**Background**

Builders of paint lines need a compact six-axis robot arm that carries a spray gun and fits into small booths. They buy the arm, fit it with their own gun and valves, and sell it as part of a line. Its control cabinet stands outside the booth and is supplied separately.

**Goals**

- Carry 5 kg at the tool flange, with load moments of 8 N m about the roll and bend axes and 3 N m about the twist axis.
- Reach 1256 mm from the swivel axis to the wrist centre.
- Swivel at least ±150°, roll ±170° and bend ±130°.
- Turn at 160°/s or more on the three main axes and 320°/s or more on the wrist axes.
- Return to a point within ±0.2 mm.
- Hold its position when power fails.
- Let the wrist's cables be changed without rethreading the whole arm.

**Constraints**

- The booth is a Zone 1 solvent atmosphere with constant overspray. Electrical protection must follow the IEC 60079 series, and no cable may lie where paint collects on it.
- With roll and bend at zero, the forearm must pass through an opening 160 mm wide and 120 mm high.
- The arm weighs at most 125 kg.
- The floor plate has four M16 threads on a 260 mm square. The tool face is ISO 9409-1-31.5-4-M5.
- The supply is three-phase 200 V, with 1.5 kVA for the arm.
- Volume is 400 a year. This is a middle-priced product: cost matters, but after safety in the booth.
- The maker has its own machining, painting and assembly shops. It buys from foundries, sheet-metal, turning, gear, moulding, rubber and heat-treatment firms, and from the usual drive, bearing and electrical suppliers.

The designer's answer:

## What the gun asks of each joint

A moment of 8 N m with 5 kg puts the tool's centre 163 mm from the bend axis. The worst static case is the arm stretched out level. I estimate 14 kg for the lower arm, 13 for the elbow with its drives, 6 for the forearm and 1.2 for the wrist. The shoulder then holds 9.81 × (14 × 0.26 + 13 × 0.56 + 6 × 0.84 + 1.2 × 1.08 + 5 × 1.22) = 229 N m. The elbow holds 9.81 × (13 × 0.04 + 6 × 0.32 + 1.2 × 0.56 + 5 × 0.70) = 65 N m.

## Keeping solvent away from the motors

Flameproof motors with glands could hang outside, but their cables would collect paint. I put every motor and wire inside hollow castings purged with air at 0.02 to 0.04 MPa. One hose feeds the shoulder drum; another feeds the elbow and forearm. They end in three nozzles with 1 mm orifices, and the air flows back through the castings to the base. An intrinsically safe pressure switch has its own lead-in. Covers get fluororubber gaskets, and turning joints get lip seals, which run on hardened sleeves from swivel to roll.

## Splitting up the reach

The swivel axis stands 200 mm behind the shoulder. The lower arm is 520 long, and the forearm runs 520 on a roll line 130 above the elbow axis: 200 + 520 + √(520² + 130²) = 1256 mm. A roll line through the elbow axis would cross the elbow's reducer.

A parallel link could leave the elbow motor at the shoulder. The motor and reducer weigh 5.6 kg, so carrying them at the elbow costs 5.6 × 9.81 × 0.52 = 29 N m. The shoulder drive can afford that, and the link's exposed pivots disappear.

## Six drives against their loads

The main axes use cycloidal reducers, whose own bearings carry the links. Roll uses a hollow strain wave unit; bend and twist use smaller cup sets. I allow 80% efficiency through a cycloidal reducer and 70% through a strain wave one.

- **Swivel:** 2.4 N m × 109.7 × 0.8 gives 211 N m, and I rate it at 200. The stretched arm has about 29 kg m², so the 600 N m peak gives 21 rad/s² and reaches 185°/s in about 0.16 s.
- **Shoulder:** 3.2 × 141 × 0.8 gives 360 N m against 229.
- **Elbow:** 1.27 × 107.7 × 0.8 gives 109 N m against 65.
- **Roll:** 0.32 × 80 × 0.7 gives 17.9 N m against 8.
- **Bend:** the reducer limits it to 10 N m. The load is 8, plus about 0.4 for the wrist itself.
- **Twist:** the reducer limits it to 3.5 N m against 3.

Every motor has a brake. The shoulder's holds 4 × 141 = 564 N m and the elbow's 1.3 × 107.7 = 140. The wrist's three hold 26, 22 and 10 N m.

The swivel's main bearing is rated for a tilting moment of 980 N m. At rest it sees about 229 + 39 × 9.81 × 0.2 = 306 N m from the arm. The shoulder's full 1000 N m peak leaves 771 to lift the arm's 18 kg m² at about 43 rad/s². That adds an inertia force of about 1 kN on the 0.2 m offset, so the bearing sees 1000 + 77 + 200 = 1277 N m, which is too much. For a level arm, a peak of about 750 N m would do. But the shoulder also stands about 0.2 m above the bearing, so with the arm raised 45° that still gives 750 + 77 + 214 = 1041 N m. A folded arm has less inertia and is thrown harder, so the controller must limit the peak to about 600 N m, and further while the swivel accelerates, unless the supplier allows a higher momentary load.

## Motor on one side, cables on the other

Shoulder and elbow carry motor and reducer on the far side of the lower arm. On the near side, a cast duct brings the harness onto the joint's axis. A hollow reducer would avoid the duct, but motor and harness would then compete for the same axis.

The lower arm is a closed box 104 deep and 86 thick, with 8 mm walls. At its panel opening the section modulus is about 72,000 mm³, so even 1000 N m gives only 14 MPa. The turret is harder worked. A web 80 mm wide takes the shoulder's load down into the skirt.

## A forearm as wide as its motors

Driving the wrist from the elbow needs two nested shafts through the roll axis, with bevel gears at their ends. Bend and twist motors therefore lie across the forearm, each driving a belt under a side cover. The bend motor is 103 long with a 25 shaft, 128 in all. That fits the 136 between the covers' insides and sets the outside width of 143. The bend reducer sits in one cheek of the fork. Twist passes through mitre gears on the bend axis.

## Wires that twist

The harness crosses the first four axes by twisting on them. The swivel has 460 mm between ties, so 170° is 370°/m; roll has 420 mm, so 190° is 452°/m. If only the straight stretches of about 237 and 250 mm twist, those become 717 and 760°/m. The wires there run loose and greased, so that each turns on its own diameter.

The wrist has its own harness, plugged in under the elbow cover. Power and encoder plugs are of different kinds.

## Castings for 400 arms a year

Die-casting tools would not pay for these large housings at 400 a year, and welded boxes would need many airtight seams. Links, ducts and covers are sand cast in A356 aluminium, heat-treated and impregnated. The base is grey iron, whose mass no drive has to move. Walls have about 1.5° of draft, and joint faces carry 2.5 mm of stock. At shoulder and elbow, the pilots of reducer and motor are bored in line in one set-up.

Shafts are turned or cut from ground bar; the large seals' sleeves are turned, hardened and ground. Brackets are laser-cut sheet, and gaskets are cut from sheet. Motors, reducers, belts, bearings, seals and lead-ins are bought.

## Stops meant to bend first

Swivel and shoulder run onto soft steel pins in urethane sleeves. At radii of 187 and 102 mm, the peak torques put 3.2 and 9.8 kN on them. A runaway is meant to bend the pin, which sits outside where it can be seen and changed. Each pin bends fully only at about 1,333 mm³ × 345 MPa / 25 mm = 18 kN, or 3.4 and 1.8 kN m at the joints. The second is nearly twice the swivel bearing's rating. Before release, the pins must be weakened to suit the limited peak torques, and castings and bearings must be shown to outlast them, along with the stronger turret web. The elbow has a screwed buffer.

## Building and servicing it

The swivel reducer joins base and turret first. Lower arm, elbow and forearm follow, then the wrist, whose bench-built units go together in the fork. The forearm's screws are driven through eight holes in the fork's root, which are then plugged. Harnesses go in before the wrist motors, and the covers close last. Grease plugs are outside, except the swivel's inlet under the turret cap; belts are reached by removing covers.

## Check against the brief

- **Payload and wrist moments:** met at rest, with 229 of 360 N m at the shoulder, 8.4 of 10 at bend and 3 of 3.5 at twist. Full acceleration waits on the swivel bearing's limit.
- **Reach:** met, 1256 mm.
- **Travel:** met, with ±170° swivel, ±190° roll and ±145° bend, provided that the gun's mount fits the fork's 68 mm gap at large bends.
- **Speed:** geared for 185°/s on the main axes and 360, 410 and 500°/s at the wrist. The motors then turn at about 3,300 to 5,000 rpm, so this is to be tested.
- **Repeatability:** to be tested. Play of 0.12 mm in the swivel gears, 52.5 mm from their axis and ahead of a 36.57:1 reducer, moves the wrist by 0.08 mm.
- **Holding on power failure:** met by all six brakes.
- **Wrist cables:** met, by the separate harness.
- **Zone 1:** to be tested and certified to the IEC 60079 series. The encoders' batteries stay live without purge air, so their circuit must be proved intrinsically safe. No cable lies outside on the moving arm; the cabinet's cables at the base must be shielded from overspray on site.
- **Opening:** met with roll and bend at zero, 143 wide and 108 high at the seal collar.
- **Mass:** to be weighed, against a design figure of 110 kg.
- **Floor and tool faces:** met, with four 18 mm holes for M16 on a 260 mm square, and four M5 threads on a 31.5 mm circle.
- **Supply:** 200 V is met. The motors' ratings add up to 2.4 kW, so 1.5 kVA depends on the painting cycle and is to be tested.
- **Cost:** not costed.

Two weak spots remain besides the swivel bearing and the stops. With swivel and shoulder both at their peaks, I estimate 143 MPa in the turret web's top fillet, against a yield of 165; it needs a strain-gauge test. That is a margin of only 1.15 at peaks that may come at every stroke, and a cracked web could drop the arm on someone in the booth. Before release, the web and its fillet, which the model that follows still shows as they were, must be strengthened until the stress stays within the metal's fatigue strength. The encoder cables may be at their twist limit in the swivel and roll axes and need a life test.

design.py (build123d, millimetres) builds the pieces and their assembly, and ends with product, the parts list, where each made piece names the folder of its shop programs. Its other words: bodies: what moves as one, the first standing still; joins: how the copies of a body hold; joints: a tree, each at 0 in the pose drawn; couples: gears, screws, belts and cables; order: each copy with the way it comes from, and how far; show: about six seconds of the product at work; stands: false if it is held, hung or bolted down; mounted: what a wall, door or bench holds; yearly: how many are made in a year; spec: the ratings, loads, sizes and flows of such a product; drives: what moves each axis; tools: tool points with their payload; harnesses: wires and cables with their ends, holds and runs, cut to length; tolerances: datums, sizes and fits that matter, by piece. Part 1 of 5:

FILE: design.py
"""Six-axis painting robot with air-purged castings: 5 kg payload, 1256 mm reach.
Each casting is drawn in the frame of its link: x forward, y along the shoulder's axis, z up."""
import math
from functools import cache, partial
from typing import NamedTuple

from build123d import *


# ---------------------------------------------------------------- skeleton and pose
J2_AT = (200, 290)
ARM_LENGTH, J4_RISE, FOREARM_LENGTH = 520, 130, 520
FLANGE_REACH = 77
J3_AT, J4_AT, J5_AT = (0, ARM_LENGTH), (0, J4_RISE), (FOREARM_LENGTH, 0)
SWIVEL, LEAN, ELBOW_ANGLE, WRIST_BEND = -4, -33, 72.5, 3  # J1; lower arm from upright; between the two arms; J5
# J3's range is the angle between the two arms; with J2's, it takes the forearm from -165 to +205 degrees to the horizon.
J1_RANGE, J2_RANGE, J3_RANGE, J4_RANGE, J5_RANGE, J6_RANGE = (-170, 170), (-65, 120), (45, 230), (-190, 190), (-145, 145), (-360, 360)

# ---------------------------------------------------------------- shop standards
DRAFT, STOCK, PRINT = 1.5, 2.5, 25  # draft; machining stock; core print
PLAY, TIGHT, NIP = 0.03, 0.015, 0.15  # clearance on a pilot; interference on a bearing's ring; how far the split ring that a retainer clamps stands proud
LIGHT, SNUG, DOWEL_TIGHT = 0.004, 0.01, 0.02  # interference on the J5 input's journals (k5), in the cross shaft's bearing seats, and on dowels
SLIP, FLOAT = 0.01, 0.8  # play round an outer ring that slides in its seat (G6); end room for a floating one
BORING_HEAD = 100  # larger seats are milled round to size
LIP_LEAD, BOND = 25, 0.05  # slope of the lead-in for a seal's lip; play for retaining compound
BELL = [(0, 2), (0.35, 0.65), (1, 0)]  # a bell mouth: out from the bore and back from its end, in flares
GASKET, SQUEEZED = 1, 0.8
GLAND_DEPTH, GLAND_WIDTH = 0.8, 1.25  # an O-ring's groove, in cords
RING_LEAD, RING_LEAD_SLOPE, RING_LEAD_EDGE = 2, 20, 0.5  # ISO 3601-2: length and slope of a bore's lead-in for an O-ring, and the radius of its edges
EDGE_BREAK = 0.3  # on the square edges of the large castings' milled faces; the small castings are tumbled
PITCH = {2.5: 0.45, 3: 0.5, 4: 0.7, 5: 0.8, 6: 1, 8: 1.25, 10: 1.5, 12: 1.5, 16: 2, 9.73: 0.907, 13.16: 1.337, 25: 1.5, 32: 1.5}
HEAD = {2.5: (4.5, 2), 3: (5.5, 2.5), 4: (7, 3), 5: (8.5, 4), 6: (10, 5), 8: (13, 6), 10: (16, 8), 16: (24, 14)}  # ISO 4762: head, key
CLEAR = {2.5: 2.9, 3: 3.4, 4: 4.5, 5: 5.5, 6: 6.6, 8: 9, 10: 11, 16: 18}
SEAT = {4: 8, 5: 9.5, 6: 12}
R_EIGHTH, G_QUARTER = 9.73, 13.16  # pipe threads R1/8 and G1/4
COVER_WALL, EAR = 4.5, 7.5  # wall; radius of a screw boss
COVER_GRIP, HOOD_GRIP, SIDE_GRIP = 7, 20, 13  # from a joint face to under the heads
DOWEL, DOWEL_SUNK, HUB_PIN = (4, 10), 6, (1.5, 12)  # dowels clock the ducts and the reducers' outputs; spring pins drive the wrist's hubs
ZERO_PIN, ZERO_DEPTH = 4, 6  # an axis is at zero when the setting key slips over a pin in each of its two links


# ---------------------------------------------------------------- bought units
class Servo(NamedTuple):
    square: float
    flange: float
    body: float  # body, brake and length: where stator, brake and encoder end
    brake: float
    length: float
    pilot: float
    pcd: float
    screw: float
    shaft: float
    reach: float
    rotor: float
    key: float


class Cycloid(NamedTuple):
    output: float
    length: float
    nose: float  # the case on the output's side of the flange
    pilot: float
    flange: float
    head: float  # head and seat: the flange's two faces, from the output face
    seat: float
    pcd: float
    screw: float
    out_pcd: float
    out_screw: float
    bore: float


class Cup(NamedTuple):
    od: float
    width: float
    pcd: float
    screw: float
    depth: float
    teeth: float
    boss: float
    boss_high: float
    bore: float
    boss_pcd: float
    boss_screw: float
    dowel_pcd: float
    dowel: tuple
    hub: float
    shaft: float


class Sleeve(NamedTuple):
    """The hardened and ground track of a lip seal, bonded onto a casting."""
    bore: float
    track: float
    length: float
    lead: float


J1_MOTOR = Servo(80, 8, 78, 108, 130, 70, 90, 6, 16, 40, 46, 5)
J2_MOTOR = Servo(120, 11, 76, 108, 130, 110, 145, 8, 19, 35, 66, 6)
J3_MOTOR = Servo(60, 7, 72, 101, 122, 50, 70, 5, 14, 30, 34, 5)
J4_MOTOR = J5_MOTOR = Servo(40, 5, 58, 84, 103, 30, 46, 4, 8, 25, 21, 0)
J6_MOTOR = Servo(40, 5, 45, 71, 90, 30, 46, 4, 8, 25, 21, 0)
MOTOR_PILOT, KEY_LENGTH, KEY_PROUD, FLAT = 2.5, 20, {5: 2, 6: 2.5}, 0.5
SOCKET, SOCKET_OUT, SOCKET_ASIDE = (11, 13, 10), 5.5, 7
POWER_MOUTH, ENCODER_MOUTH = (7.3, 10.3, 6.5), (5.4, 10.4, 5)  # for a Micro-Fit 2x3 plug and for an 8-way DF11 plug
J1_INPUT, INPUT_STEM, WAVE_HUB = 66, 45, 5
LEAD_IN, SIGNAL_LEAD_IN, MONITOR_LEAD_IN, POTTING = 32, 25, 12, 24  # three shell sizes, so that none of the controller's cables fits another's socket
SHELL, SMALL_SHELL = (36, 16), (22, 12)  # length of a shell under its hexagon, and of its thread
LEAD_IN_FLAT = 1  # a flat on each shell, and in its hole, keeps it from turning
BUFFER_THREAD, ARM_STUD = 10, 15
COPPER_RING, LOCK_WASHER, UNION_NOSE, SPLITTER_LONG, SPLITTER_PORTS = (14.2, 18, 1.5), (5.3, 10, 1), 20, 22, [(-4.75, 0), (4.75, 0)]
NOZZLE_LONG, ORIFICE = 16, 1  # the three nozzles' orifices share out the purge air
J1_GEAR = Cycloid(140, 60, 170, 181, 222, 22, 44, 200, 8, 110, 8, 43)
J2_GEAR = Cycloid(118, 65, 136, 136, 159, 28, 48, 147, 6, 86, 10, 32)
J3_GEAR = Cycloid(94, 62, 113, 113, 133, 26, 46, 123, 5, 70, 8, 27)
CASE_SCREWS, OUTPUT_SCREWS = 12, 8
J5_CUP = Cup(50, 6, 44, 3, 18.5, 35.6, 23, 3, 11, 17, 4, 18.5, (3, 8), 15, 8)
J6_CUP = Cup(40, 5, 35, 2.5, 17.2, 28, 17.8, 2.4, 6, 12, 3, 15.2, (2, 10), 12.5, 5)
J4_FLANGE, J4_FLANGE_T, J4_PCD, J4_BODY, J4_DEPTH, J4_OUT, J4_OUT_D, J4_OUT_PCD = 95, 8, 84, 74, 25.5, 19, 62, 46  # hollow unit 20
J4_BORE, J4_SHAFT, J4_IN, J4_IN_D, J4_IN_PCD = 21, 26, 31.5, 34, 27.5
J1_RATIO, J2_RATIO, J3_RATIO, J4_RATIO, J5_RATIO, J6_RATIO = 36.57, 141, 107.66, 50, 80, 50
MODULE, WHEEL_TEETH, PINION_TEETH, BACKLASH = 1.25, 84, 28, 0.06
MITRE_TEETH, MITRE_BACK, MITRE_SET = 20, 20, 16.5  # module 1; back face and pin from the apex
BELT_PITCH, BELT_WIDTH, BELT_LAND, BELT_BACK = 3, 9, 0.38, 0.8  # HTD 3M
GROOVE_R, GROOVE_DEPTH, BELT_TOOTH = 1.05, 1.28, [(-0.95, 0), (-0.45, 1.12), (0.45, 1.12), (0.95, 0)]
MOTOR_TEETH, PULLEY_HUB, PULLEY_SET, PULLEY_RIM, PULLEY_FACE = 30, 7.5, 4.8, 1.2, 10.3
J4_BELT, J5_BELT, J6_BELT = (48, 92), (26, 206), (36, 171)  # teeth of the driven pulley and of the belt
BASE_SEAL, TUBE_SEAL, DUCT_SEAL, J4_SEAL = (230, 260, 15), (40, 52, 7), (90, 110, 12), (80, 100, 10)
J5_SEAL, J5_MAIN_SEAL, J6_SEAL = (28, 37, 4), (50, 58, 4), (40, 47, 4)
B6709, B6805, B688, B684, B695, CROSSED = (45, 55, 6), (25, 37, 7), (8, 16, 5), (4, 9, 4), (5, 13, 4), (20, 36, 8)
F688_FLANGE = (18, 1.1)


# ---------------------------------------------------------------- drawing aids

class Side(NamedTuple):
    """A plane square to an axis, looking along it or against it. Places on it are (y, z), (x, z) or (x, y)."""
    axis: int
    way: int
    level: float

    def point(self, at=(0, 0), up=0):
        return Vector(*at[:self.axis], self.level + self.way * up, *at[self.axis:2])

    def up(self, by):
        return self._replace(level=self.level + self.way * by)

    def back(self, by=0):
        return Side(self.axis, -self.way, self.level + self.way * by)

    def place(self, at=(0, 0), up=0):
        return Plane(self.point(at, up), x_dir=(0, 1, 0) if self.axis == 0 else (1, 0, 0), z_dir=self.point(up=1) - self.point()).location

    def places(self, spots, up=0):
        return [self.place(at, up) for at in spots]


front, rear, far, near, top, under = (partial(Side, axis, way) for axis in range(3) for way in (1, -1))
O = (0, 0)
UP = (Align.CENTER, Align.CENTER, Align.MIN)


def polar(radius, angle, about=O):
    return about[0] + radius * math.cos(math.radians(angle)), about[1] + radius * math.sin(math.radians(angle))


def ring(pcd, count, start=0, about=O):
    return [polar(pcd / 2, start + 360 * k / count, about) for k in range(count)]


def grid(us, vs):
    return [(u, v) for u in us for v in vs]


def oblong(u0, u1, v0, v1, r):
    return [(u1 - r, v0 + r, r), (u1 - r, v1 - r, r), (u0 + r, v1 - r, r), (u0 + r, v0 + r, r)]


def along(start, end, spots):
    """Places given along and across the line from start to end, on both sides of it."""
    angle = math.degrees(math.atan2(end[1] - start[1], end[0] - start[0]))
    return [polar(across, angle + turn, polar(run, angle, start)) for run, across in spots for turn in ((90, -90) if across else (0,))]


def corners(shape, inset=0, least=1):
    """An outline is a list of circles (u, v, radius), anticlockwise, joined by their tangents; a negative radius is a hollow.
    This gives each arc as (start, middle, end, radius), set in by inset."""
    angles = [math.degrees(math.atan2(b[1] - a[1], b[0] - a[0]) - math.acos((a[2] - b[2]) / math.dist(a[:2], b[:2]))) for a, b in zip(shape, shape[1:] + shape[:1])]
    arcs = []
    for (u, v, r), before, after in zip(shape, angles[-1:] + angles, angles):
        sweep = (after - before) % 360 - 360 * (r < 0)
        radius = max(r - inset, least) if r > 0 else r - inset
        centre = (u, v) if radius == r - inset else polar((r - inset - radius) / math.cos(math.radians(sweep / 2)), before + sweep / 2, (u, v))
        arcs.append((*(polar(radius, before + sweep * share, centre) for share in (0, 0.5, 1)), radius))
    return arcs


def outline(side, shape, inset=0, least=1):
    if len(shape) == 1:
        return Wire.make_circle(shape[0][2] - inset, Plane(side.place(shape[0])))
    arcs = [[side.point(p) for p in arc[:3]] for arc in corners(shape, inset, least)]
    return Wire([edge for arc, then in zip(arcs, arcs[1:] + arcs[:1]) for edge in (Edge.make_three_point_arc(*arc), Edge.make_line(arc[2], then[0]))])


def beside(shape, at, inset=0):
    """The point of an outline that is nearest to a place."""
    return tuple(outline(top(0), shape, inset).closest_points(Vector(at))[0])[:2]


def rim(solid, side):
    return [e for e in solid.edges() if all(abs(tuple(e @ t)[side.axis] - side.level) < 1e-4 for t in (0, 0.4, 1))]


def slab(side, shape, to, edge=0, inset=0, draft=DRAFT, end=None):
    """A cast body: the outline lofted from its side to the level to, with draft or to another outline, and rounded there."""
    last = side._replace(level=to)
    lean = 0 if end else abs(to - side.level) * math.tan(math.radians(draft))
    solid = Solid.make_loft([outline(side, shape, inset, edge + 1 + lean), outline(last, end or shape, inset + lean, edge + 1)], ruled=True)
    return solid.fillet(edge, rim(solid, last)) if edge else solid


def pillow(side, shape, low, high, edges=(0, 0), inset=0, draft=DRAFT):
    """A cast body drafted both ways from its parting."""
    return slab(side, shape, low, edges[0], inset, draft).fuse(slab(side, shape, high, edges[1], inset, draft))


def spun(side, at, profile, rounds=()):
    """A body of revolution through (radius, level) points; rounds are (index of a point, radius)."""
    points = [side._replace(level=level).point((at[0], at[1] - r)) for r, level in profile]
    face = Face(Wire.make_polygon(points))
    for k, r in rounds:
        face = face.fillet_2d(r, [face.vertices().sort_by_distance(points[k])[0]])
    return Solid.revolve(face, 360, Axis(side.point(at), side.point(up=1) - side.point()))


def grow(casting, body, radius):
    """Join a body to a casting with a fillet."""
    before = casting.part
    add(body)
    fillet(new_edges(before, body, combined=casting.part), radius)


# ---------------------------------------------------------------- base
FOOT, FOOT_T, FOOT_HOLES, FOOT_DOWELS = oblong(-150, 150, -150, 150, 18), 20, grid((-130, 130), (-130, 130)), [(98, -134), (98, 134)]
BASE_PLAN = [(0, 0, 143), (-118, 149, -42), (-235, 3, 120), (-332.5, 109, 14), (-332.5, -109, 14), (-235, -3, 120), (-118, -149, -42)]
BASE_SHOULDER, BASE_TOP, BASE_RING_R = 152, 160, 139
BOX_FRONT, BOX_SIDE, BOX_BOTTOM, BOX_TOP, BOX_REAR = -181, 123, 14, 166, -344
BOX = oblong(BOX_REAR + 1, BOX_FRONT, -118, 118, 12)
BOX_BOSS = [(-305, 42, 9), (-305, 108, 9)]
EARTH_PAD, BASE_EARTH, FOOT_SEAT = oblong(-122, -80, -146, -127, 8), (-105, -136), 18
PLATE_AT, PLATE_SIZE = (-258, 120), (60, 46, 0.8)
LID, LID_HIGH, LID_GRIP, LID_SCREWS = oblong(-332, -214, -114, 114, 10), 10, 5.5, grid((-323, -223), (-105, 0, 105))
BASE_FLOOR, BASE_SEAT, BASE_ROOM_R, BOX_FLOOR = 50, 64, 129, 23
BOX_ROOM = [(-160, -82, 16), (-160, 82, 16), (-235, 3, 110), (-316, 99, 14), (-316, -99, 14), (-235, -3, 110)]
LID_MOUTH, ENTRY_MOUTH, BASE_TUNNEL = oblong(-314, -232, -96, 96, 12), oblong(-88, 88, 44, 138, 12), oblong(-45, 45, BOX_FLOOR, 49, 8)
BOTTOM_D, BOTTOM_T, BOTTOM_SUNK, BOTTOM_MOUTH, BOTTOM_SCREWS = 186, 3, 8.5, 150, ring(170, 10)
ENTRY, ENTRY_T = oblong(-110, 110, 24, 156, 10), 5
ENTRY_SCREWS = grid((-100, 100), (34, 90, 146)) + [(0, 34), (0, 146)]
LEAD_INS, UNIONS, SWITCH_AT, EARTH_AT = [(-26, 70), (26, 70), (68, 88)], [(-68, 58), (68, 58)], (68, 119), (-68, 115)
SHELF_SCREWS, SHELF_Z, SHELF_LONG, SHELF_WIDE, SHELF_HIGH = [(-25, 120), (25, 120)], 100, 100, 84, 28
SHELF_TIE = (-268, 24)  # the battery's wires are tied under the shelf, through two slots
BOARD, BOARD_CORNER, BOARD_X, BOARD_HOLES, STANDOFF = (80, 80, 1.6), 3, -288, grid((-35, 35), (-35, 35)), 8
CELLS, CELL_PEGS = [(-20, -26), (0, -26)], [(-6, 2.75), (6, 49.25)]  # holders for two AA cells
BASE_WELL, EYEBOLT, FOOT_EYES, BOX_EYES = 62, (8, 13), grid([134], (-98, 98)), grid([-194], (-102, 102))  # for four eyebolts DIN 580 M8, whose 36 mm rings turn clear of the lid
# J1 and J2 run onto a soft steel pin in a urethane sleeve. It bears the drive's peak torque; a runaway at full speed bends it, and it is then renewed
STOP_D, STOP_SUNK, STOP_OUT, STOP_SLEEVE, STOP_SLEEVE_BORE, STOP_BOSS_R = 20, 40, 30, 26, 19.5, 20
J1_STOP, J1_STOP_ROOT = (187, 150), 148  # radius and angle; where the pin bends
# J1's pin has a thick shank, bonded into a deep boss with no press fit, so that it bends long before the grey iron cracks
STOP_SHANK, STOP_SHANK_LONG, STOP_CONE = 30, 55, 4
J1_STOP_SEAT, J1_STOP_BOSS_R, J1_STOP_BOSS_LOW, J1_STOP_BULGE = J1_STOP_ROOT - STOP_CONE, 32, 78, (-167, 97)
J1_TUBE_SCREWS, J1_GREASE, J1_DRAIN = ring(54, 3), 56, 60

# ---------------------------------------------------------------- turret
SKIRT, SKIRT_LOW, SKIRT_TOP = [(0, 0, 147), (-28, 0, 141)], 162, 185
NECK, NECK_TOP = [(-15, 0, 118), (27, -89.5, 19.5), (94, -36, 10), (90, 30, 14)], 278
NECK_RIBS, RIB_TOP, RIB_OUT = (-42, 2), 264, -128
ZERO_LUG, ZERO_LUG_LOW, ZERO_LUG_TOP = oblong(-15, 15, -164, -125, 7), 138, 196
J1_ZERO, J1_ZERO_PIN = (0, -153), 6  # at zero a pin drops through the turret's lug into the base's
STOP_NOSE, STOP_NOSE_LOW, STOP_NOSE_TOP = [(*polar(r, J1_STOP[1] - 180), half) for r, half in ((120, 27), (194, 8))], 170, 194
CAP_CROWN, CAP_TOP, CAP_FLANGE = [(-20, 5, 78), (11, -40, 24), (42, -2, 20), (42, 20, 20)], 340, 8
CAP_SCREWS = [polar(112, a, NECK[0]) for a in (60, 100, 140, 180, 220, 256)] + [(28, -102), (95, -37), (95, 26)]
J2_BOSS_R, J2_FLANGE_Y, DRUM_R, DRUM_Y, DRUM_END = 87, 66, 109, 78, 200
DRUM_SEAM, SEAM_STEP = 183, 1.2  # the drum steps in to its crown
DRUM_SCREWS = ring(190, 6, 2, J2_AT)
J2_WEB, J2_WEB_FAR = [(190, 240, 36), (60, 255, 15), (60, 184, 15), (114, 184, 15)], 73  # it carries the shoulder down into the skirt
NECK_SWELL, NECK_SWELL_SLOPE = [(-60, -10, 160)], 12  # behind the web the neck's wall thickens toward the deck, on this cone
J1_DECK, J1_GEAR_ROOF, J1_MOTOR_AT = 170, 152, (-MODULE * (WHEEL_TEETH + PINION_TEETH) / 2, 0)
WHEEL_Z, WHEEL_T, WHEEL_BORE, WHEEL_SCREWS = 130, 12, 47, ring(57, 6)
PINION_Z, PINION_T, PINION_LONG, PINION_SET = 129, 14, 28, 21
NOZZLE_SCREW, NOZZLE_REACH, NOZZLE_HIGH = (131, 309), 17, 38  # purge air blows round the J2 motor
J2_MOTOR_Y, J2_WALL_Y, J2_LUG_Y, J2_BUTTRESS, J2_PASSAGE = 58, 40, 6, 30, (130, 247)
J2_RECESS = 164  # it just clears the corners of the motor's flange: the wall round it carries the drum and holds the purge air

# ---------------------------------------------------------------- lower arm
ARM = [(0, 0, 88), (-98, 150, 200), (-70, 395, 170), (*J3_AT, 67), (-36, 424, -32), (-82, 150, -80)]
ARM_NEAR, ARM_FAR, ARM_EDGE, ARM_WALL = -98, -12, 10, 8
ARM_MID, ARM_GAP = (ARM_NEAR + ARM_FAR) / 2, 2
ARM_RIBS, ARM_RIB_ENDS, ARM_RIB_HIGH = (146, 370), (20, 76), 8
ARM_RIB_HOLLOW, ARM_PAD_ENDS = (6, 9), (-11, 2)  # half width and depth of the groove behind each rib; the pads for the ties and the earth lug, from their screws
PANEL, PANEL_Y, PANEL_HIGH, PANEL_SCREWS = oblong(2, 98, 193, 335, 7), -101, 12, grid((11, 89), (202, 264, 326))
PANEL_MOUTH, ARM_SEAT, ARM_WEB, ARM_MOUTH, ARM_EARTH = oblong(20, 80, 209, 319, 10), -30, 15, 104, (63, 264)
J2_DOG, J3_DOG, DOG_D, DOG_HIGH, LUG_Y = (102, 55), (90, -47), 20, 18, 26  # radius and angle of J2's stop pin and J3's buffer

# ---------------------------------------------------------------- cable ducts
class Duct(NamedTuple):
    shape: list
    face: float  # where its cover lies
    crown: float
    port: float  # from the joint's axis to the opening in its foot
    ears: list  # along and across

    def spots(self, places):
        return along(self.shape[0], self.shape[1], places)


SHOULDER = Duct([(*J2_AT, 66), (58, 222, 30)], -160, -183, 128, [(-62, 0), (12, 61), (128, 33.5), (184, 0)])
ELBOW = Duct([(0, 0, 63), (32, 128, 37)], -148, -170, 132, [(-40, 44), (32, 54), (99, 41), (167, 0)])
DUCT_BACK, DUCT_FLOOR, DUCT_WALL, DUCT_PORT, DUCT_PCD, DUCT_BOSS = -108, 8, 6, 30, 50, 5

# ---------------------------------------------------------------- elbow
ELBOW_SIDE, ELBOW_SIDE_Y, ELBOW_JOINT_Y, ELBOW_END = [(0, 0, 78), (50, 158, 50), (-34, 164, 42)], 42, 88, 178
ELBOW_SCREWS = [polar(67, -45), polar(67, -140), (78, 84), (74, 189), (-54, 187), (-66, 84)]
J3_BOSS_R, BARREL_R, BARREL_REAR, BARREL_FRONT = 74, 62, -58, 142
J3_LUG_TIP, J3_BUTTRESS = 87, 45  # the stop lugs are buttressed, so that the buffer's stud bends before the casting breaks
TOP_PADS, PAD_TOP, PAD_HOLES = [oblong(10, 54, -16, 16, 6), oblong(74, 112, -16, 16, 6)], 214, [(22, 0), (42, 0), (83, 0), (103, 0)]
LABEL_PAD = oblong(101, 137, 92, 168, 9)
J4_BOSS, J4_BOSS_TOP, J4_INLET_AT, J4_INLET_TOP = [(126, -20, 8), (126, 0, 8)], 195, (108.5, -30), 189
# J4's grease goes in by the rear boss to a gallery round the reducer, through its teeth and bearing, and out by the front boss, whose plug is taken out first.
J4_GALLERY, J4_GALLERY_WIDE, J4_WAY, J4_RING, J4_RING_AT = 78, 6, 4, (J4_BODY - 4, 2), -10  # an O-ring keeps the gallery from the belt
J3_MOTOR_Y, J3_WALL_Y, J4_SEAT, J4_WALL, J4_BELT_X, J4_MOTOR_X, J4_BELT_SLOPE = 49, 35, 112, 98, 80, 55, 14
ELBOW_THROAT = oblong(-12, 90, 88, 170, 16)
J4_BRACKET_SCREWS, J4_BRACKET_Z, J4_TAB, PLATE_T = [(46, 76), (46, 181)], (66, 191), 20, 3
J4_PLATE_T, J4_PLATE_SCREWS, J4_TAKE_UP = 5, grid([33], (-18, 18)), 3  # the motor's plate slides so far each way along the belt
J4_PLATE = [(-15, -16, 5), *[(*at, 7) for at in J4_PLATE_SCREWS], (-15, 16, 5)]
HOOD_NOZZLE_SCREW = (-50, -12)  # purge air blows into the far end of the elbow's motor room

# ---------------------------------------------------------------- forearm and wrist
FOREARM = [(528, -8, 33), (528, 8, 33), (335, -2451.5, 2500), (208, 20, 25.5), (208, -20, 25.5), (335, 2451.5, 2500)]
FOREARM_SIDE, FOREARM_CROWN, FOREARM_EDGE, FOREARM_NECK_R = 50, 71.5, 11, 42
FOREARM_SCREWS = [(x, s * z) for x, z in ((196, 31), (256, 39), (316, 40), (412, 39), (480, 36), (551, 23)) for s in (1, -1)]
FORK_ROOT, FORK_HALF, CHEEK, CHEEK_BORE, CHEEK_FLANGE, CHEEK_PCD = 386, 33, 42, 54, 68, 61
CLIP_HOLE, CHEEK_CLIP = (552, 0), (top(48), (417, -39))  # threads for the paint hose's clips
ACCESS_FACE = 351  # a driver reaches the J4 output screws through plugged holes in the fork's root
BAY, BAY_HALF, BAY_WINDOW = oblong(188, 342, -38, 38, 14), 31, oblong(204, 338, -23, 23, 5)
# The wrist's motors sit deep, which keeps their shafts 4 from the covers, and slide 2 each way in milled windows that clear their sockets
MOTOR_SEAT, TAKE_UP, MOTOR_WINDOW = 39, 2, oblong(-17.5, 17.5, -33.5, 33.5, 3.5)
MOTOR_PLATE, MOTOR_PLATE_SCREWS, NOZZLE_AT = oblong(-29, 29, -33, 33, 5), grid((-22, 22), (-28, 28)), (0, -26)
WRIST_R, WRIST_HALF, WRIST_FACE, NOSE_D, NOSE_END, RETAINER_END = 35, 32, 36, 62, 64, 71
NOSE_PILOT, NOSE_PCD, RETAINER_SEAT, J6_SEAT = 44, 54.5, 67.7, 36.8
RETAINER_HOLE, RETAINER_SINK = 3.2, 5.9  # ISO 273 fine: the shank keeps each head clear of its counterbore, which leaves 0.8 of wall to the rim and to the seal
WRIST_SEAT, TRUNNION_D, TRUNNION_PCD, TRUNNION_END, CARRIER_END, CLAMP_RING_T = 21, 48, 41, 44, 47.5, 5
TOOL_D, TOOL_T, TOOL_PCD, TOOL_RECESS, TOOL_THREAD = 40, 11, 31.5, 20, 7.5  # ISO 9409-1-31.5-4-M5

# ---------------------------------------------------------------- cable brackets
SHEET, BRACKET_WIDE, BRACKET_FOOT, BRACKET_HIGH, BRACKET_REACH, TIE_HIGH = 2, 13, 8, 38, 13, 28
BASE_TIE, ARM_TIES, ELBOW_TIES, FOREARM_TIE, DUCT_TIE = (-205, 25), [(63, 226), (63, 302)], [(5, 72), (-24, 88)], (215, -28), (72, 24)
POST_Y, POST_WIDE, POST_TIE, POST_SCREWS = 22, 36, 100, grid((-10, 10), [36])  # the harness is tied high over the J1 tube, for a long twist

# ---------------------------------------------------------------- turned pieces
J1_TUBE_FLANGE, J1_TUBE_BORE, J1_TUBE_TOP, PINION_HUB = (64, BASE_FLOOR + 4), 35, J1_DECK + 5, 30
J1_SLEEVE, DUCT_SLEEVE, J4_SLEEVE = Sleeve(221, BASE_SEAL[0], 24, 3.5), Sleeve(84, DUCT_SEAL[0], 19, 2.4), Sleeve(74, J4_SEAL[0], 14.5, 2.2)
J4_TUBE_D, J4_TUBE_BORE, J4_TUBE_END, J4_TUBE_HEAD, J4_COLLAR, J4_PULLEY_T = 19, 16, 56, 34, 1.5, 11
BELT_Y = CHEEK + PLATE_T + PULLEY_HUB + PULLEY_RIM + PULLEY_FACE / 2  # the wrist's pieces are measured from its centre
J5_SPLINE = WRIST_SEAT + J5_CUP.depth
J5_CAP = J5_SPLINE + J5_CUP.width
J5_BEARING, J5_PILOT_BEARING = J5_CAP + 0.8, WRIST_SEAT + J5_CUP.boss_high + CLAMP_RING_T - B684[2]
CHEEK_RING, PILOT_RING, RETAINER_RING = ((d, 1.5) for d in (51, 41, 37))  # O-rings: bore and cord
DUCT_RING, TUBE_RING, TRUNNION_RING, LEAD_IN_RING, SIGNAL_RING, MONITOR_RING = ((d, 2) for d in (59, 40, 31, LEAD_IN + 2, SIGNAL_LEAD_IN + 2, MONITOR_LEAD_IN + 2))
TUBE_GLAND = (TUBE_RING[0] + 2 * GLAND_DEPTH * TUBE_RING[1], GLAND_WIDTH * TUBE_RING[1])  # bore and width
J1_TUBE_COLLAR = (TUBE_GLAND[0] - 0.4, J1_TUBE_FLANGE[1] + RING_LEAD)  # it pushes the O-ring past the base's lead-in, and keeps it there
CHEEK_GROOVE, CAP_NOSE, J5_MAIN, NOSE_LEDGE = 37.5, 31, WRIST_SEAT + 0.4, WRIST_FACE - 7.3
TRUNNION_T, SHAFT_START, SPACER, SHIM = 5, 8, 1, 0.5  # spacers are picked for the mitre gears' backlash, the shim for the wrist's end play
J6_PLATE, J6_BOSS = J6_SEAT - J6_CUP.width, J6_SEAT + J6_CUP.depth
J6_BEARING, J6_SHOULDER, TOOL_BACK = NOSE_END - CROSSED[2], CROSSED[0] + 6, FLANGE_REACH - TOOL_T
J5_DOWEL_SUNK, J6_DOWEL_SUNK = 5.2, 2.6
DIAMOND_LAND, DIAMOND_WAIST = 0.8, 2.4  # the second pin in the J5 cup is relieved toward the first: width of its lands, and across its relief
J6_SPLIT, J6_GAP = J6_BEARING + 3, 0.3  # clamp disc and tool flange stay apart inside the bearing, so that their screws clamp its inner ring
# The J5 input is located by its flanged bearing alone, between cap and retainer; its pilot bearing floats in the clamp ring.
J5_CAP_END, J5_RETAINER_T = J5_BEARING + B688[2], 1
# J5 is greased from the back of the wrist, through the boss of its cup, and J6 from the nose. The spent grease of both passes their teeth
# to the mitre gears, and leaves by a second plug in the back, which is taken out first. No way opens under the belt covers.
WRIST_PLUG, CUP_WAY, CUP_WAYS = (6, 5), 2.5, ring(J5_CUP.dowel_pcd, 2, 210)


# ---------------------------------------------------------------- machined features
CUTS = []  # the features of the piece in hand, from which its programs are written


def machined(kind, name, side, solids, **sizes):
    CUTS.append(dict(kind=kind, name=name, side=side, **sizes))
    add(solids, mode=Mode.SUBTRACT)


def sunk(side, at, profile, rounds=()):
    return spun(side, at, [(r, side.up(-depth).level) for r, depth in profile], rounds)


def face(name, side, shape, height=STOCK + 1):
    machined("face", name, side, slab(side, shape, side.up(height).level, inset=-6, draft=0), shape=shape, height=height)


def pocket(name, floor, shape, height):
    machined("pocket", name, floor, slab(floor, shape, floor.up(height).level, draft=0), shape=shape, height=height)


def bore(name, mouth, at, d, depth, lead=0, fit=False):
    lip = [(d / 2 + lead, 0), (d / 2, lead)] if lead else [(d / 2, 0)]
    machined("bore", name, mouth, sunk(mouth, at, [O, *lip, (d / 2, depth), (0, depth)]), at=at, d=d, depth=depth, lead=lead, fit=fit)


def seat(name, mouth, at, d, depth, lead=0.5):
    bore(name, mouth, at, d, depth, lead, fit=True)


def ring_groove(side, at, size):
    """The groove for an O-ring in a flat face."""
    r, half, depth = sum(size) / 2, GLAND_WIDTH * size[1] / 2, GLAND_DEPTH * size[1]
    machined("ring groove", "O-ring groove", side, sunk(side, at, [(r - half, 0), (r + half, 0), (r + half, depth), (r - half, depth)]), at=at, r=r, width=2 * half, depth=depth)


def ring_recess(mouth, at, d, width):
    """A bore that squeezes an O-ring on a shaft, behind a lead-in with rounded edges."""
    flare, depth = d / 2 + RING_LEAD * math.tan(math.radians(RING_LEAD_SLOPE)), RING_LEAD + width
    profile = [(0, -1), (flare + 1, -1), (flare + 1, 0), (flare, 0), (d / 2, RING_LEAD), (d / 2, depth), (0, depth)]
    bore("O-ring recess", mouth, at, d, depth)
    machined("ring lead", "lead-in for the O-ring", mouth, sunk(mouth, at, profile, [(3, RING_LEAD_EDGE), (4, RING_LEAD_EDGE)]), at=at, d=d, flare=flare)


def spigot(name, end, at, d, depth, clear, lead=1):
    profile = [(d / 2 - lead, 0), (clear / 2, 0), (clear / 2, depth), (d / 2, depth), (d / 2, lead)]
    machined("spigot", name, end, sunk(end, at, profile), at=at, d=d, depth=depth, clear=clear, lead=lead)


def back_face(name, side, at, d, height, through):
    machined("back face", name, side, sunk(side, at, [O, (d / 2, 0), (d / 2, height), (0, height)]), at=at, d=d, height=height, through=through)


def drill(name, mouth, spots, d, depth):
    machined("drill", name, mouth, [sunk(mouth, at, [O, (d / 2, 0), (d / 2, depth), (0, depth + 0.18 * d)]) for at in spots], spots=spots, d=d, depth=depth)


def counterbore(name, floor, spots, d, height):
    mouth = floor.up(height)
    machined("counterbore", name, mouth, [sunk(mouth, at, [O, (d / 2, 0), (d / 2, height), (0, height)]) for at in spots], spots=spots, d=d, depth=height)


def stepped(kind, name, mouth, spots, d, depth, core, deep):
    profile = [O, (d / 2, 0), (d / 2, depth), (core / 2, depth), (core / 2, deep), (0, deep + 0.18 * core)]
    machined(kind, name, mouth, [sunk(mouth, at, profile) for at in spots], spots=spots, d=d, depth=depth, core=core, deep=deep)


def tap(name, mouth, spots, m, depth):
    stepped("tap", name, mouth, spots, m, depth, round(m - PITCH[m] + 0.001, 2 if m < 3 else 1), depth + 2 * PITCH[m])


def ream(name, mouth, spots, d, depth):
    stepped("ream", name, mouth, spots, d, depth, round(d - 0.2, 1) if d <= 13 else d - 0.5, depth + 1)


def flank(start, steps, edge, way):
    """The (radius, z) points of stepped diameters (d, up to z), their proud corners chamfered; way is 1 outside and -1 inside."""
    points = []
    for k, (d, end) in enumerate(steps):
        r, before, after = d / 2, *(way * (d - steps[j][0]) / 2 if 0 <= j < len(steps) else math.inf for j in (k - 1, k + 1))
        a, b = (min(edge, drop / 2, (end - start) / 3) if drop > 0 and d else 0 for drop in (before, after))
        points += [(r - way * a, start), (r, start + a)] if a else [(r, start)]
        points += [(r, end - b), (r - way * b, end)] if b else [(r, end)]
        start = end
    return points


def turned(outer, inner):
    """A turned body about z, between two rising lines of (radius, z) points."""
    CUTS.append(dict(kind="turn", outer=outer, inner=inner))
    revolve(Face(Wire.make_polygon([(r, 0, z) for r, z in outer + inner[::-1]])), Axis.Z)


def turn(start, outside, inside=None, edge=0.4, lead=0, flares=(0, 0)):
    """A turned body about z; outside and inside are steps (diameter, up to z). lead is the depth of a lead-in for a seal at its upper end;
    flares open the bore's lower and upper end to a bell mouth, over which loose wires slide."""
    outer, inner = flank(start, outside, edge, 1), flank(start, inside or [(0, outside[-1][1])], edge, -1)
    if lead:
        d, end = outside[-1]
        outer[-2:] = [(d / 2, end - lead / math.tan(math.radians(LIP_LEAD))), (d / 2 - lead, end)]
    if flares[0]:
        inner[:2] = [(inside[0][0] / 2 + out * flares[0], start + back * flares[0]) for out, back in BELL[::-1]]
    if flares[1]:
        inner[-2:] = [(inside[-1][0] / 2 + out * flares[1], inside[-1][1] - back * flares[1]) for out, back in BELL]
    turned(outer, inner)


def groove(d, root, z, width):
    machined("groove", "O-ring groove", top(z + width), sunk(top(z + width), O, [(root / 2, 0), (d / 2, 0), (d / 2, width), (root / 2, width)]), d=d, root=root, z=z, width=width)


def disc(at, r):
    return [(*at[:2], r)]


def grease_port(mouth, at, depth):
    counterbore("grease port spot face", mouth, [at], 13, 8)
    tap("grease port R1/8", mouth, [at], R_EIGHTH, 10)
    drill("grease way", mouth, [at], 8 if depth > 60 else 5, depth)


def wrist_port(mouth, at, depth, d=3):
    tap("grease port M6", mouth, [at], WRIST_PLUG[0], WRIST_PLUG[1] + 2)
    drill("grease way", mouth, [at], d, depth)


def zero_hole(mouth, at):
    stepped("ream", "zero pin hole", mouth, [at], ZERO_PIN, ZERO_DEPTH, ZERO_PIN - 0.2, ZERO_DEPTH + 0.55)


# ---------------------------------------------------------------- places that follow from the sizes
def belt_span(belt):
    """Centre distance of a belt, its slope, and the angles of a tooth on the motor's and on the driven pulley."""
    r1, r2 = (n * BELT_PITCH / math.tau for n in (MOTOR_TEETH, belt[0]))
    free = belt[1] * BELT_PITCH - math.pi * (r1 + r2)
    centres = (free + math.sqrt(free ** 2 - 8 * (r1 - r2) ** 2)) / 4
    slope = math.asin((r1 - r2) / centres)
    return centres, slope, 90 + math.degrees(BELT_PITCH / 2 / r1 - slope), 90 + math.degrees((centres * math.cos(slope) - BELT_PITCH / 2) / r2 - slope)


J4_MOTOR_AT = polar(belt_span(J4_BELT)[0], J4_BELT_SLOPE, J4_AT)
J5_MOTOR_AT, J6_MOTOR_AT = ((FOREARM_LENGTH - belt_span(belt)[0], 0) for belt in (J5_BELT, J6_BELT))
BOSS_FACE = near(ARM_FAR + ARM_GAP)
J1_STOP_AT, J4_DOWEL = polar(*J1_STOP), polar(J4_OUT_PCD / 2, 180 / OUTPUT_SCREWS)
J1_PORT, J1_INLET = (far(BASE_RING_R + 1), (0, J1_GREASE)), (top(J1_DECK + STOCK), (0, 80))  # grease ports
J2_PORT = (front(J2_AT[0] + J2_BOSS_R + 8), (J2_WALL_Y - 4, J2_AT[1]))
J4_INLET, J4_OUTLET = (top(J4_INLET_TOP), J4_INLET_AT), (top(J4_BOSS_TOP), J4_BOSS[0][:2])
WRIST_OUTLET, J5_INLET, J6_INLET = (rear(-WRIST_R - 0.5), O), (rear(-WRIST_R), (-15.5, CUP_WAYS[0][1])), (front(NOSE_D / 2), (0, 50.5))


def case_screws(gear, at=O):
    return ring(gear.pcd, CASE_SCREWS, 0 if gear is J1_GEAR else 15, at)


def output_screws(gear, at=O):
    return ring(gear.out_pcd, OUTPUT_SCREWS, 22.5, at)


def output_dowel(gear, at=O):
    return polar(gear.out_pcd / 2, 0, at)


def cup_dowels(cup):
    return ring(cup.dowel_pcd, 2, 90)


def seat_rings(gear):
    """The O-rings under a reducer's output: outside its screws for the purge air, inside them for the grease."""
    return (gear.output - 12, 2), (gear.out_pcd - 21, 2)


def case_ring(gear):
    """The O-ring on a reducer's pilot, and how far it lies from the output face."""
    return (gear.pilot - 4, 2), gear.seat + 5


def motor_screws(motor, at=O):
    return ring(motor.pcd, 4 if motor.key else 2, 135, at)


def shifted(spots, by):
    return [(s[0] + by[0], s[1] + by[1], *s[2:]) for s in spots]


def duct_foot(duct):
    """The opening, screws and dowels where a duct stands on its link."""
    reach = DUCT_PCD / 2 * math.sqrt(0.5)
    return duct.spots([(duct.port, 0)])[0], duct.spots([(duct.port - reach, reach), (duct.port + reach, reach)]), duct.spots([(duct.port, DUCT_PCD / 2)])


def stop_lugs(at, radius, angles, d, tip, buttress):
    """Two lugs that the stop on the lower arm meets 2 degrees past the ends of its travel; a buttress runs so many degrees behind each."""
    clear, lugs = 2 + math.degrees((d / 2 + 9) / radius), []
    for a, way in ((max(angles) + clear, 1), (min(angles) - clear, -1)):
        places = [(radius - 30, a), (tip, a), (radius - 27, a + way * buttress)]
        lugs.append([(*polar(*place, at), 9) for place in places[::way]])
    return lugs


def duct_seat(duct, depth):
    port, screws, dowels = duct_foot(duct)
    counterbore("cable way", near(DUCT_BACK + depth), [port], DUCT_PORT, depth)
    ring_groove(near(DUCT_BACK), port, DUCT_RING)
    tap("duct screws", near(DUCT_BACK), screws, 5, 11)
    ream("duct dowels", near(DUCT_BACK), dowels, DOWEL[0], DOWEL_SUNK)


def reducer_seat(gear, at, wall, motor, motor_face):
    bore("room for the reducer's flange", BOSS_FACE, at, gear.flange + 2, ARM_SEAT + gear.seat - BOSS_FACE.level)
    seat("reducer pilot", near(ARM_SEAT + gear.seat), at, gear.pilot, wall - ARM_SEAT - gear.seat)
    seat("motor pilot, in line", near(wall), at, motor.pilot, motor_face - wall + STOCK + 0.5, 0)
    tap("reducer screws", near(ARM_SEAT + gear.seat), case_screws(gear, at), gear.screw, 12)


def motor_seat(motor, side, at, bored_through=True):
    if bored_through:
        bore("mouth of the motor pilot", side, at, motor.pilot + 0.2, 0.6, 0.5)
    else:
        seat("motor pilot", side, at, motor.pilot, MOTOR_PILOT + 1)
    tap("motor screws", side, motor_screws(motor, at), motor.screw, {5: 10.4, 6: 13.6, 8: 16}[motor.screw])


# ---------------------------------------------------------------- base
@cache
def base_skin():
    barrel, ledge = BASE_PLAN[0][2], BOX_TOP + STOCK
    with BuildPart() as skin:
        walls = add(slab(top(BOX_BOTTOM), BASE_PLAN, ledge + 5, draft=1))
        with BuildSketch(Plane.XZ) as step:  # the box's top sweeps down to the barrel's shoulder
            Polygon((-360, 0), (160, 0), (160, BASE_SHOULDER), (BOX_FRONT + 7, BASE_SHOULDER), (BOX_FRONT, ledge), (-360, ledge), align=None)
            fillet(step.vertices().filter_by_position(Axis.X, BOX_FRONT - 1, 0), 8)
        profile = extrude(amount=barrel + 5, both=True, mode=Mode.INTERSECT)
        fillet(new_edges(walls, profile, combined=skin.part).filter_by_position(Axis.Z, BASE_SHOULDER - 1, ledge + 1), 5)
        add(pillow(top(BASE_SHOULDER - 8), disc(J1_STOP_BULGE, J1_STOP_BOSS_R), J1_STOP_BOSS_LOW, BASE_SHOULDER + 1, (12, 5)))
        add(pillow(top(BOX_BOTTOM), FOOT, -STOCK, FOOT_T, (0, 2)))
        add(spun(top(0), O, [(0, FOOT_T - 1), (barrel + 6, FOOT_T - 1), (barrel - 0.5, FOOT_T + 1), (barrel - 1, FOOT_T + 9), (0, FOOT_T + 9)], [(2, 6)]))
        grow(skin, slab(near(8 - BOX_SIDE), BOX_BOSS, -BOX_SIDE - 7, 4), 3)
        add(slab(top(BASE_SHOULDER - 10), disc(O, BASE_RING_R), BASE_TOP + STOCK))
        add(pillow(top(BASE_SHOULDER - 4), ZERO_LUG, ZERO_LUG_LOW, BASE_TOP + STOCK, (5, 0)))
        add(slab(rear(BOX_REAR + 12), ENTRY, BOX_REAR - STOCK - 0.5, inset=-1))
    return skin.part


@cache
def base_room():
    mouth, floor, pad = BOTTOM_MOUTH / 2 - STOCK, BASE_FLOOR - STOCK, BASE_SEAT + 5
    with BuildPart() as room:
        add(spun(top(0), O, [(0, -PRINT), (mouth - 2, -PRINT), (mouth, 21), (BASE_ROOM_R, 21), (BASE_ROOM_R, BASE_FLOOR), (76, BASE_FLOOR), (70, floor), (0, floor)], [(3, 8), (4, 8)]))
        add(spun(top(0), O, [(0, pad), (78, pad), (86, BASE_WELL), (BASE_ROOM_R, BASE_WELL), (BASE_ROOM_R, 130), (122, 138), (120, BASE_TOP + PRINT), (0, BASE_TOP + PRINT)], [(3, 8)]))
        add(slab(top(BASE_FLOOR - 10), disc(O, 18), pad + 5, draft=0))
        add(slab(far(68), disc((0, J1_GREASE - 1), 10), BASE_ROOM_R + 5, draft=0), mode=Mode.SUBTRACT)
        add(pillow(top(BOX_FLOOR + 12), BOX_ROOM, BOX_FLOOR, BASE_SHOULDER - 9, (6, 6)))
        add(slab(top(BASE_SHOULDER), disc(J1_STOP_AT, J1_STOP_BOSS_R), J1_STOP_BOSS_LOW - 1, 8), mode=Mode.SUBTRACT)
        add(slab(top(130), oblong(-324, -208, -106, 106, 14), BOX_TOP - 14, 5))
        add(slab(top(140), LID_MOUTH, BOX_TOP + PRINT))
        add(slab(rear(BOX_REAR + 25), ENTRY_MOUTH, BOX_REAR - 15, draft=0))
        add(slab(rear(-105), BASE_TUNNEL, -165, inset=0.5, draft=0))
    return room.part

def make_base():
    with BuildPart() as base:
        add(base_skin())
        add(base_room(), mode=Mode.SUBTRACT)
        face("foot", under(0), FOOT)
        bore("bottom plate recess", under(0), O, BOTTOM_D + 2, BOTTOM_SUNK)
        bore("bottom mouth", under(BOTTOM_SUNK), O, BOTTOM_MOUTH, 13)
        bore("face under the output screws", under(BASE_FLOOR - 4), O, 130, 4)
        bore("cable tube recess", under(BASE_FLOOR), O, 65, 4)
        ring_recess(under(J1_TUBE_FLANGE[1]), O, *TUBE_GLAND)
        drill("relief under the earth screw", under(0), [BASE_EARTH], CLEAR[5], 8)
        tap("earth screw", under(8), [BASE_EARTH], 5, FOOT_T - 6)
        drill("anchor pilot holes", under(0), FOOT_HOLES, CLEAR[8], FOOT_T + 1)
        ream("foot dowel holes", under(0), FOOT_DOWELS, 10, FOOT_T + 1)
        tap("bottom plate screws", under(BOTTOM_SUNK), BOTTOM_SCREWS, 4, 8)
        tap("cable tube screws", under(BASE_FLOOR + 4), J1_TUBE_SCREWS, 4, 5.5)
        tap("cable bracket screw", under(BOX_BOTTOM), [BASE_TIE], 5, 11)
        face("lid face", top(BOX_TOP), BOX)
        pocket("top of the barrel", top(BASE_TOP), disc(O, BASE_RING_R + 3), STOCK + 1)
        seat("seal bore", top(BASE_TOP), O, BASE_SEAL[1], BASE_SEAL[2], 1)
        seat("reducer seat", top(BASE_SEAT + 5), O, J1_GEAR.output, 5)
        bore("cable tube bore", top(BASE_SEAT), O, TUBE_SEAL[0] + 0.2, 11)
        drill("output screws", under(BASE_FLOOR - STOCK), output_screws(J1_GEAR), CLEAR[8], 23)
        pocket("grease channel from the reducer's bore", top(BASE_SEAT - 2), [(0, TUBE_SEAL[0] / 2 - 2, 4.5), (0, J1_DRAIN, 4.5)], 2)
        drill("grease way", top(BASE_SEAT), [(0, J1_DRAIN)], 5, BASE_SEAT - J1_GREASE)
        ream("output dowel", top(BASE_SEAT), [output_dowel(J1_GEAR)], DOWEL[0], DOWEL_SUNK)
        counterbore("room round the stop pin", top(J1_STOP_SEAT), [J1_STOP_AT], STOP_SHANK + 2, BOX_TOP - J1_STOP_SEAT)
        seat("stop pin", top(J1_STOP_SEAT), J1_STOP_AT, STOP_SHANK, STOP_SHANK_LONG, 0)
        pocket("top of the zero lug", top(BASE_TOP), [(u, v, r + 3) for u, v, r in ZERO_LUG], STOCK + 1)
        ream("zero pin hole", top(BASE_TOP), [J1_ZERO], J1_ZERO_PIN, 2 * J1_ZERO_PIN)
        counterbore("eyebolt spot faces", top(FOOT_SEAT), FOOT_EYES, 22, 3)
        tap("eyebolts in the foot", top(FOOT_SEAT), FOOT_EYES, *EYEBOLT)
        tap("eyebolts in the box", top(BOX_TOP), BOX_EYES, *EYEBOLT)
        pocket("earth pad", top(FOOT_SEAT), EARTH_PAD, 3)
        counterbore("anchor spot faces", top(FOOT_SEAT), FOOT_HOLES, 32, 3)
        counterbore("anchor holes", top(-0.5), FOOT_HOLES, CLEAR[16], FOOT_SEAT + 0.5)
        tap("lid screws", top(BOX_TOP), LID_SCREWS, 5, 10)
        face("entry face", rear(BOX_REAR), oblong(-BOX_SIDE, BOX_SIDE, BOX_BOTTOM, BOX_TOP, 10))
        tap("entry plate screws", rear(BOX_REAR), ENTRY_SCREWS, 5, 10)
        grease_port(*J1_PORT, J1_PORT[0].level - J1_DRAIN + 2)
    return base.part


def lid_casting(side, shape, high, screws):
    """A shallow cast lid with a boss at each screw."""
    with BuildPart() as lid:
        add(pillow(side, shape, side.up(-STOCK).level, side.up(high).level, (0, 4)))
        with BuildPart(mode=Mode.SUBTRACT):
            add(slab(side.up(-STOCK - 1), shape, side.up(high - 5).level, 3, inset=8, draft=3))
            add([slab(side.up(high), disc(at, EAR + 1), side.up(-5).level, draft=3) for at in screws], mode=Mode.SUBTRACT)
    return lid.part


def cover_holes(side, screws, m, grip, high):
    drill("screw holes", side.back(), screws, CLEAR[m], grip + 1)
    counterbore("screw seats", side.up(grip - SQUEEZED), screws, SEAT[m], high - grip + 2)


LID_FACE, CAP_FACE, DRUM_FACE, PANEL_FACE, ELBOW_FACE, SIDE_FACE = (
    s.up(SQUEEZED) for s in (top(BOX_TOP), top(NECK_TOP), far(DRUM_Y), near(PANEL_Y), far(ELBOW_JOINT_Y), near(-FOREARM_SIDE)))


@cache
def box_lid_casting():
    return lid_casting(LID_FACE, LID, LID_HIGH, LID_SCREWS)


def make_box_lid():
    with BuildPart() as lid:
        add(box_lid_casting())
        face("joint face", LID_FACE.back(), LID)
        cover_holes(LID_FACE, LID_SCREWS, 5, LID_GRIP, LID_HIGH)
    return lid.part


# ---------------------------------------------------------------- turret
J1_FLANGE_Z = BASE_SEAT + J1_GEAR.seat
DUCT_ROOT = [(*SHOULDER.spots([(SHOULDER.port + 2, 0)])[0], 36), SHOULDER.shape[1]]


@cache
def turret_skin():
    boss = [(0, BOSS_FACE.level - STOCK), (J2_BOSS_R - 1, BOSS_FACE.level - STOCK), (J2_BOSS_R, J2_FLANGE_Y), (DRUM_R - 0.5, J2_FLANGE_Y), (DRUM_R, DRUM_Y + STOCK), (0, DRUM_Y + STOCK)]
    neck = slab(top(SKIRT_LOW + 5), NECK, NECK_TOP + STOCK, inset=-2, draft=1)
    with BuildPart() as skin:
        add(pillow(top(SKIRT_LOW), SKIRT, SKIRT_LOW - STOCK, SKIRT_TOP, (0, 8)))
        grow(skin, neck, 9)
        with BuildPart() as root:  # the duct's root blends into the neck
            add(neck)
            grow(root, slab(near(-30), DUCT_ROOT, DUCT_BACK - 30, inset=-4, draft=3), 8)
            add(slab(near(DUCT_BACK - STOCK), DUCT_ROOT, DUCT_BACK - 31, inset=-12, draft=0), mode=Mode.SUBTRACT)
        for x in NECK_RIBS:
            grow(skin, slab(top(SKIRT_TOP - 5), [(x, RIB_OUT, 9), (x, -100, 9)], RIB_TOP, 4, draft=1), 3)
        grow(skin, pillow(far(J2_WALL_Y), J2_WEB, BOSS_FACE.level + 3, J2_WEB_FAR, (8, 8)), 4)
        grow(skin, spun(far(0), J2_AT, boss, [(1, 4), (2, 8), (3, 4)]), 6)
        for lug in stop_lugs(J2_AT, J2_DOG[0] - 2, [J2_DOG[1] - a for a in J2_RANGE], STOP_SLEEVE, J2_DOG[0], J2_BUTTRESS):
            add(pillow(far(J2_LUG_Y + 6), lug, J2_LUG_Y, J2_FLANGE_Y - 10, (2, 6)))
        grow(skin, slab(front(J2_AT[0] + 75), disc(J2_PORT[1], 13), J2_PORT[0].level + 2, 3, draft=5), 3)
        add(slab(top(SKIRT_LOW), ZERO_LUG, ZERO_LUG_TOP, 5))
        add(slab(top(STOP_NOSE_LOW), STOP_NOSE, STOP_NOSE_TOP, 5))
        add(slab(top(SKIRT_LOW), disc(O, J1_SLEEVE.bore / 2 + STOCK + 1), J1_FLANGE_Z - STOCK))
    return skin.part


@cache
def turret_room():
    gears, boss = J1_GEAR.pilot / 2 - STOCK, J2_GEAR.flange / 2 + 1 - STOCK
    with BuildPart() as room:
        add(slab(top(NECK_TOP + PRINT), NECK, J1_DECK + STOCK, 4, inset=6, draft=0.5))
        add(slab(top(NECK_TOP + PRINT), NECK_SWELL, J1_DECK + STOCK, 8, draft=NECK_SWELL_SLOPE), mode=Mode.INTERSECT)
        add([slab(top(NECK_TOP + PRINT), disc(at, EAR - 0.5), NECK_TOP - 18, 4) for at in CAP_SCREWS], mode=Mode.SUBTRACT)
        add(slab(far(J2_WALL_Y + 6), oblong(50, 140, 232, 260, 10), J2_FLANGE_Y - 2, draft=0))
        add(slab(far(J2_WALL_Y - 10), oblong(50, 112, 228, 258, 10), J2_FLANGE_Y - 3, draft=0))
        add(slab(top(J1_FLANGE_Z - 10), disc(O, gears), J1_GEAR_ROOF - STOCK, 3))
        add(slab(far(DRUM_Y + 10), disc(J2_AT, J2_RECESS / 2 - STOCK), J2_MOTOR_Y + STOCK, 3))
        add(slab(BOSS_FACE.up(10), disc(J2_AT, boss), ARM_SEAT + J2_GEAR.seat - STOCK, 3))
        add(slab(BOSS_FACE, disc(J2_AT, J2_GEAR.pilot / 2 - STOCK), J2_WALL_Y - STOCK, 3))
        add(slab(near(-25), disc(duct_foot(SHOULDER)[0], DUCT_PORT / 2 - STOCK), DUCT_BACK - 10, draft=0))
    return room.part


def make_turret():
    with BuildPart() as turret:
        add(turret_skin())
        add(turret_room(), mode=Mode.SUBTRACT)
        face("reducer face", under(J1_FLANGE_Z), disc(O, J1_SLEEVE.bore / 2))
        spigot("sleeve seat and underside", under(J1_FLANGE_Z), O, J1_SLEEVE.bore - BOND, SKIRT_LOW - J1_FLANGE_Z, 344)
        seat("J1 reducer pilot", under(J1_FLANGE_Z), O, J1_GEAR.pilot, J1_GEAR_ROOF - J1_FLANGE_Z)
        tap("J1 reducer screws", under(J1_FLANGE_Z), case_screws(J1_GEAR), 8, 16)
        drill("grease way", under(J1_GEAR_ROOF), J1_INLET[1:], 5, 10)
        ream("zero pin hole", under(SKIRT_LOW), [J1_ZERO], J1_ZERO_PIN, ZERO_LUG_TOP - SKIRT_LOW + 1)
        pocket("cap face", top(NECK_TOP), [(u, v, r + 3) for u, v, r in NECK], STOCK + 1)
        pocket("motor face", top(J1_DECK), [(*polar(45.8, a + b, J1_MOTOR_AT), 5.5) for a in (45, 135, 225, 315) for b in (-5, 5)], STOCK + 2)
        pocket("face round the seal", top(J1_DECK), disc(O, 50), STOCK + 1)
        motor_seat(J1_MOTOR, top(J1_DECK), J1_MOTOR_AT, bored_through=False)
        counterbore("way for the pinion", top(J1_GEAR_ROOF - STOCK - 1), [J1_MOTOR_AT], 40, J1_DECK - J1_GEAR_ROOF)
        seat("tube seal bore", top(J1_DECK), O, TUBE_SEAL[1], 2 * TUBE_SEAL[2])
        counterbore("way for the cable tube", top(J1_GEAR_ROOF - 1), [O], 44, 12)
        tap("cap screws", top(NECK_TOP), CAP_SCREWS, 5, 11)
        tap("cable post screws", top(J1_DECK), POST_SCREWS, 5, 10.5)
        tap("J1 grease inlet R1/8", J1_INLET[0], J1_INLET[1:], R_EIGHTH, 10)
        pocket("boss face", BOSS_FACE, disc(J2_AT, J2_BOSS_R + 2), STOCK + 1)
        reducer_seat(J2_GEAR, J2_AT, J2_WALL_Y, J2_MOTOR, J2_MOTOR_Y)
        pocket("duct face", near(DUCT_BACK), [(u, v, r + 3) for u, v, r in DUCT_ROOT], 20)
        duct_seat(SHOULDER, 80)
        face("drum face", far(DRUM_Y), disc(J2_AT, DRUM_R))
        bore("motor recess", far(DRUM_Y), J2_AT, J2_RECESS, DRUM_Y - J2_MOTOR_Y)
        motor_seat(J2_MOTOR, far(J2_MOTOR_Y), J2_AT)
        counterbore("cable way", far(J2_WALL_Y + 10), [J2_PASSAGE], 24, DRUM_Y - J2_WALL_Y - 10)
        tap("nozzle bracket screw", far(J2_MOTOR_Y), [NOZZLE_SCREW], 5, 9)
        tap("drum screws", far(DRUM_Y), DRUM_SCREWS, 6, 14)
        grease_port(*J2_PORT, 30)
        zero_hole(front(J2_AT[0] + J2_BOSS_R), (0, J2_AT[1]))
    return turret.part


@cache
def turret_cap_casting():
    with BuildPart() as cap:
        add(pillow(CAP_FACE, NECK, CAP_FACE.level - STOCK, CAP_FACE.level + CAP_FLANGE, (0, 3)))
        grow(cap, slab(CAP_FACE.up(4), NECK, CAP_TOP, 7, inset=11, end=CAP_CROWN), 3)
        add(slab(CAP_FACE.up(4), NECK, CAP_TOP - 5, 4, inset=18, end=CAP_CROWN), mode=Mode.SUBTRACT)
        add(slab(CAP_FACE.up(-STOCK - 1), NECK, CAP_FACE.level + 4.5, 3, inset=16, draft=3), mode=Mode.SUBTRACT)
    return cap.part


def make_turret_cap():
    with BuildPart() as cap:
        add(turret_cap_casting())
        face("joint face", CAP_FACE.back(), NECK)
        cover_holes(CAP_FACE, CAP_SCREWS, 5, COVER_GRIP, CAP_FLANGE + 2)
    return cap.part


def hood_casting(side, shape, end, edge, screws, step_at=None):
    """A deep cast motor cover whose screws lie sunk in ribs inside the wall."""
    with BuildPart() as hood:
        if step_at:
            add(pillow(side, shape, side.up(-STOCK).level, step_at, (0, 1)))
            add(slab(side, shape, end, edge - SEAM_STEP, inset=SEAM_STEP))
        else:
            add(pillow(side, shape, side.up(-STOCK).level, end, (0, edge)))
        with BuildPart(mode=Mode.SUBTRACT):
            add(slab(side.up(-STOCK - 1), shape, end - 5, edge - 5, inset=5.5))
            add([slab(side.up(-5), [(*at, 10.5), (*beside(shape, at), 11)], end, draft=0.5) for at in screws], mode=Mode.SUBTRACT)
    return hood.part


@cache
def shoulder_drum_casting():
    return hood_casting(DRUM_FACE, disc(J2_AT, DRUM_R), DRUM_END, 12, DRUM_SCREWS, DRUM_SEAM)


def make_shoulder_drum():
    with BuildPart() as drum:
        add(shoulder_drum_casting())
        face("joint face", DRUM_FACE.back(), disc(J2_AT, DRUM_R))
        cover_holes(DRUM_FACE, DRUM_SCREWS, 6, HOOD_GRIP, DRUM_END - DRUM_Y)
    return drum.part
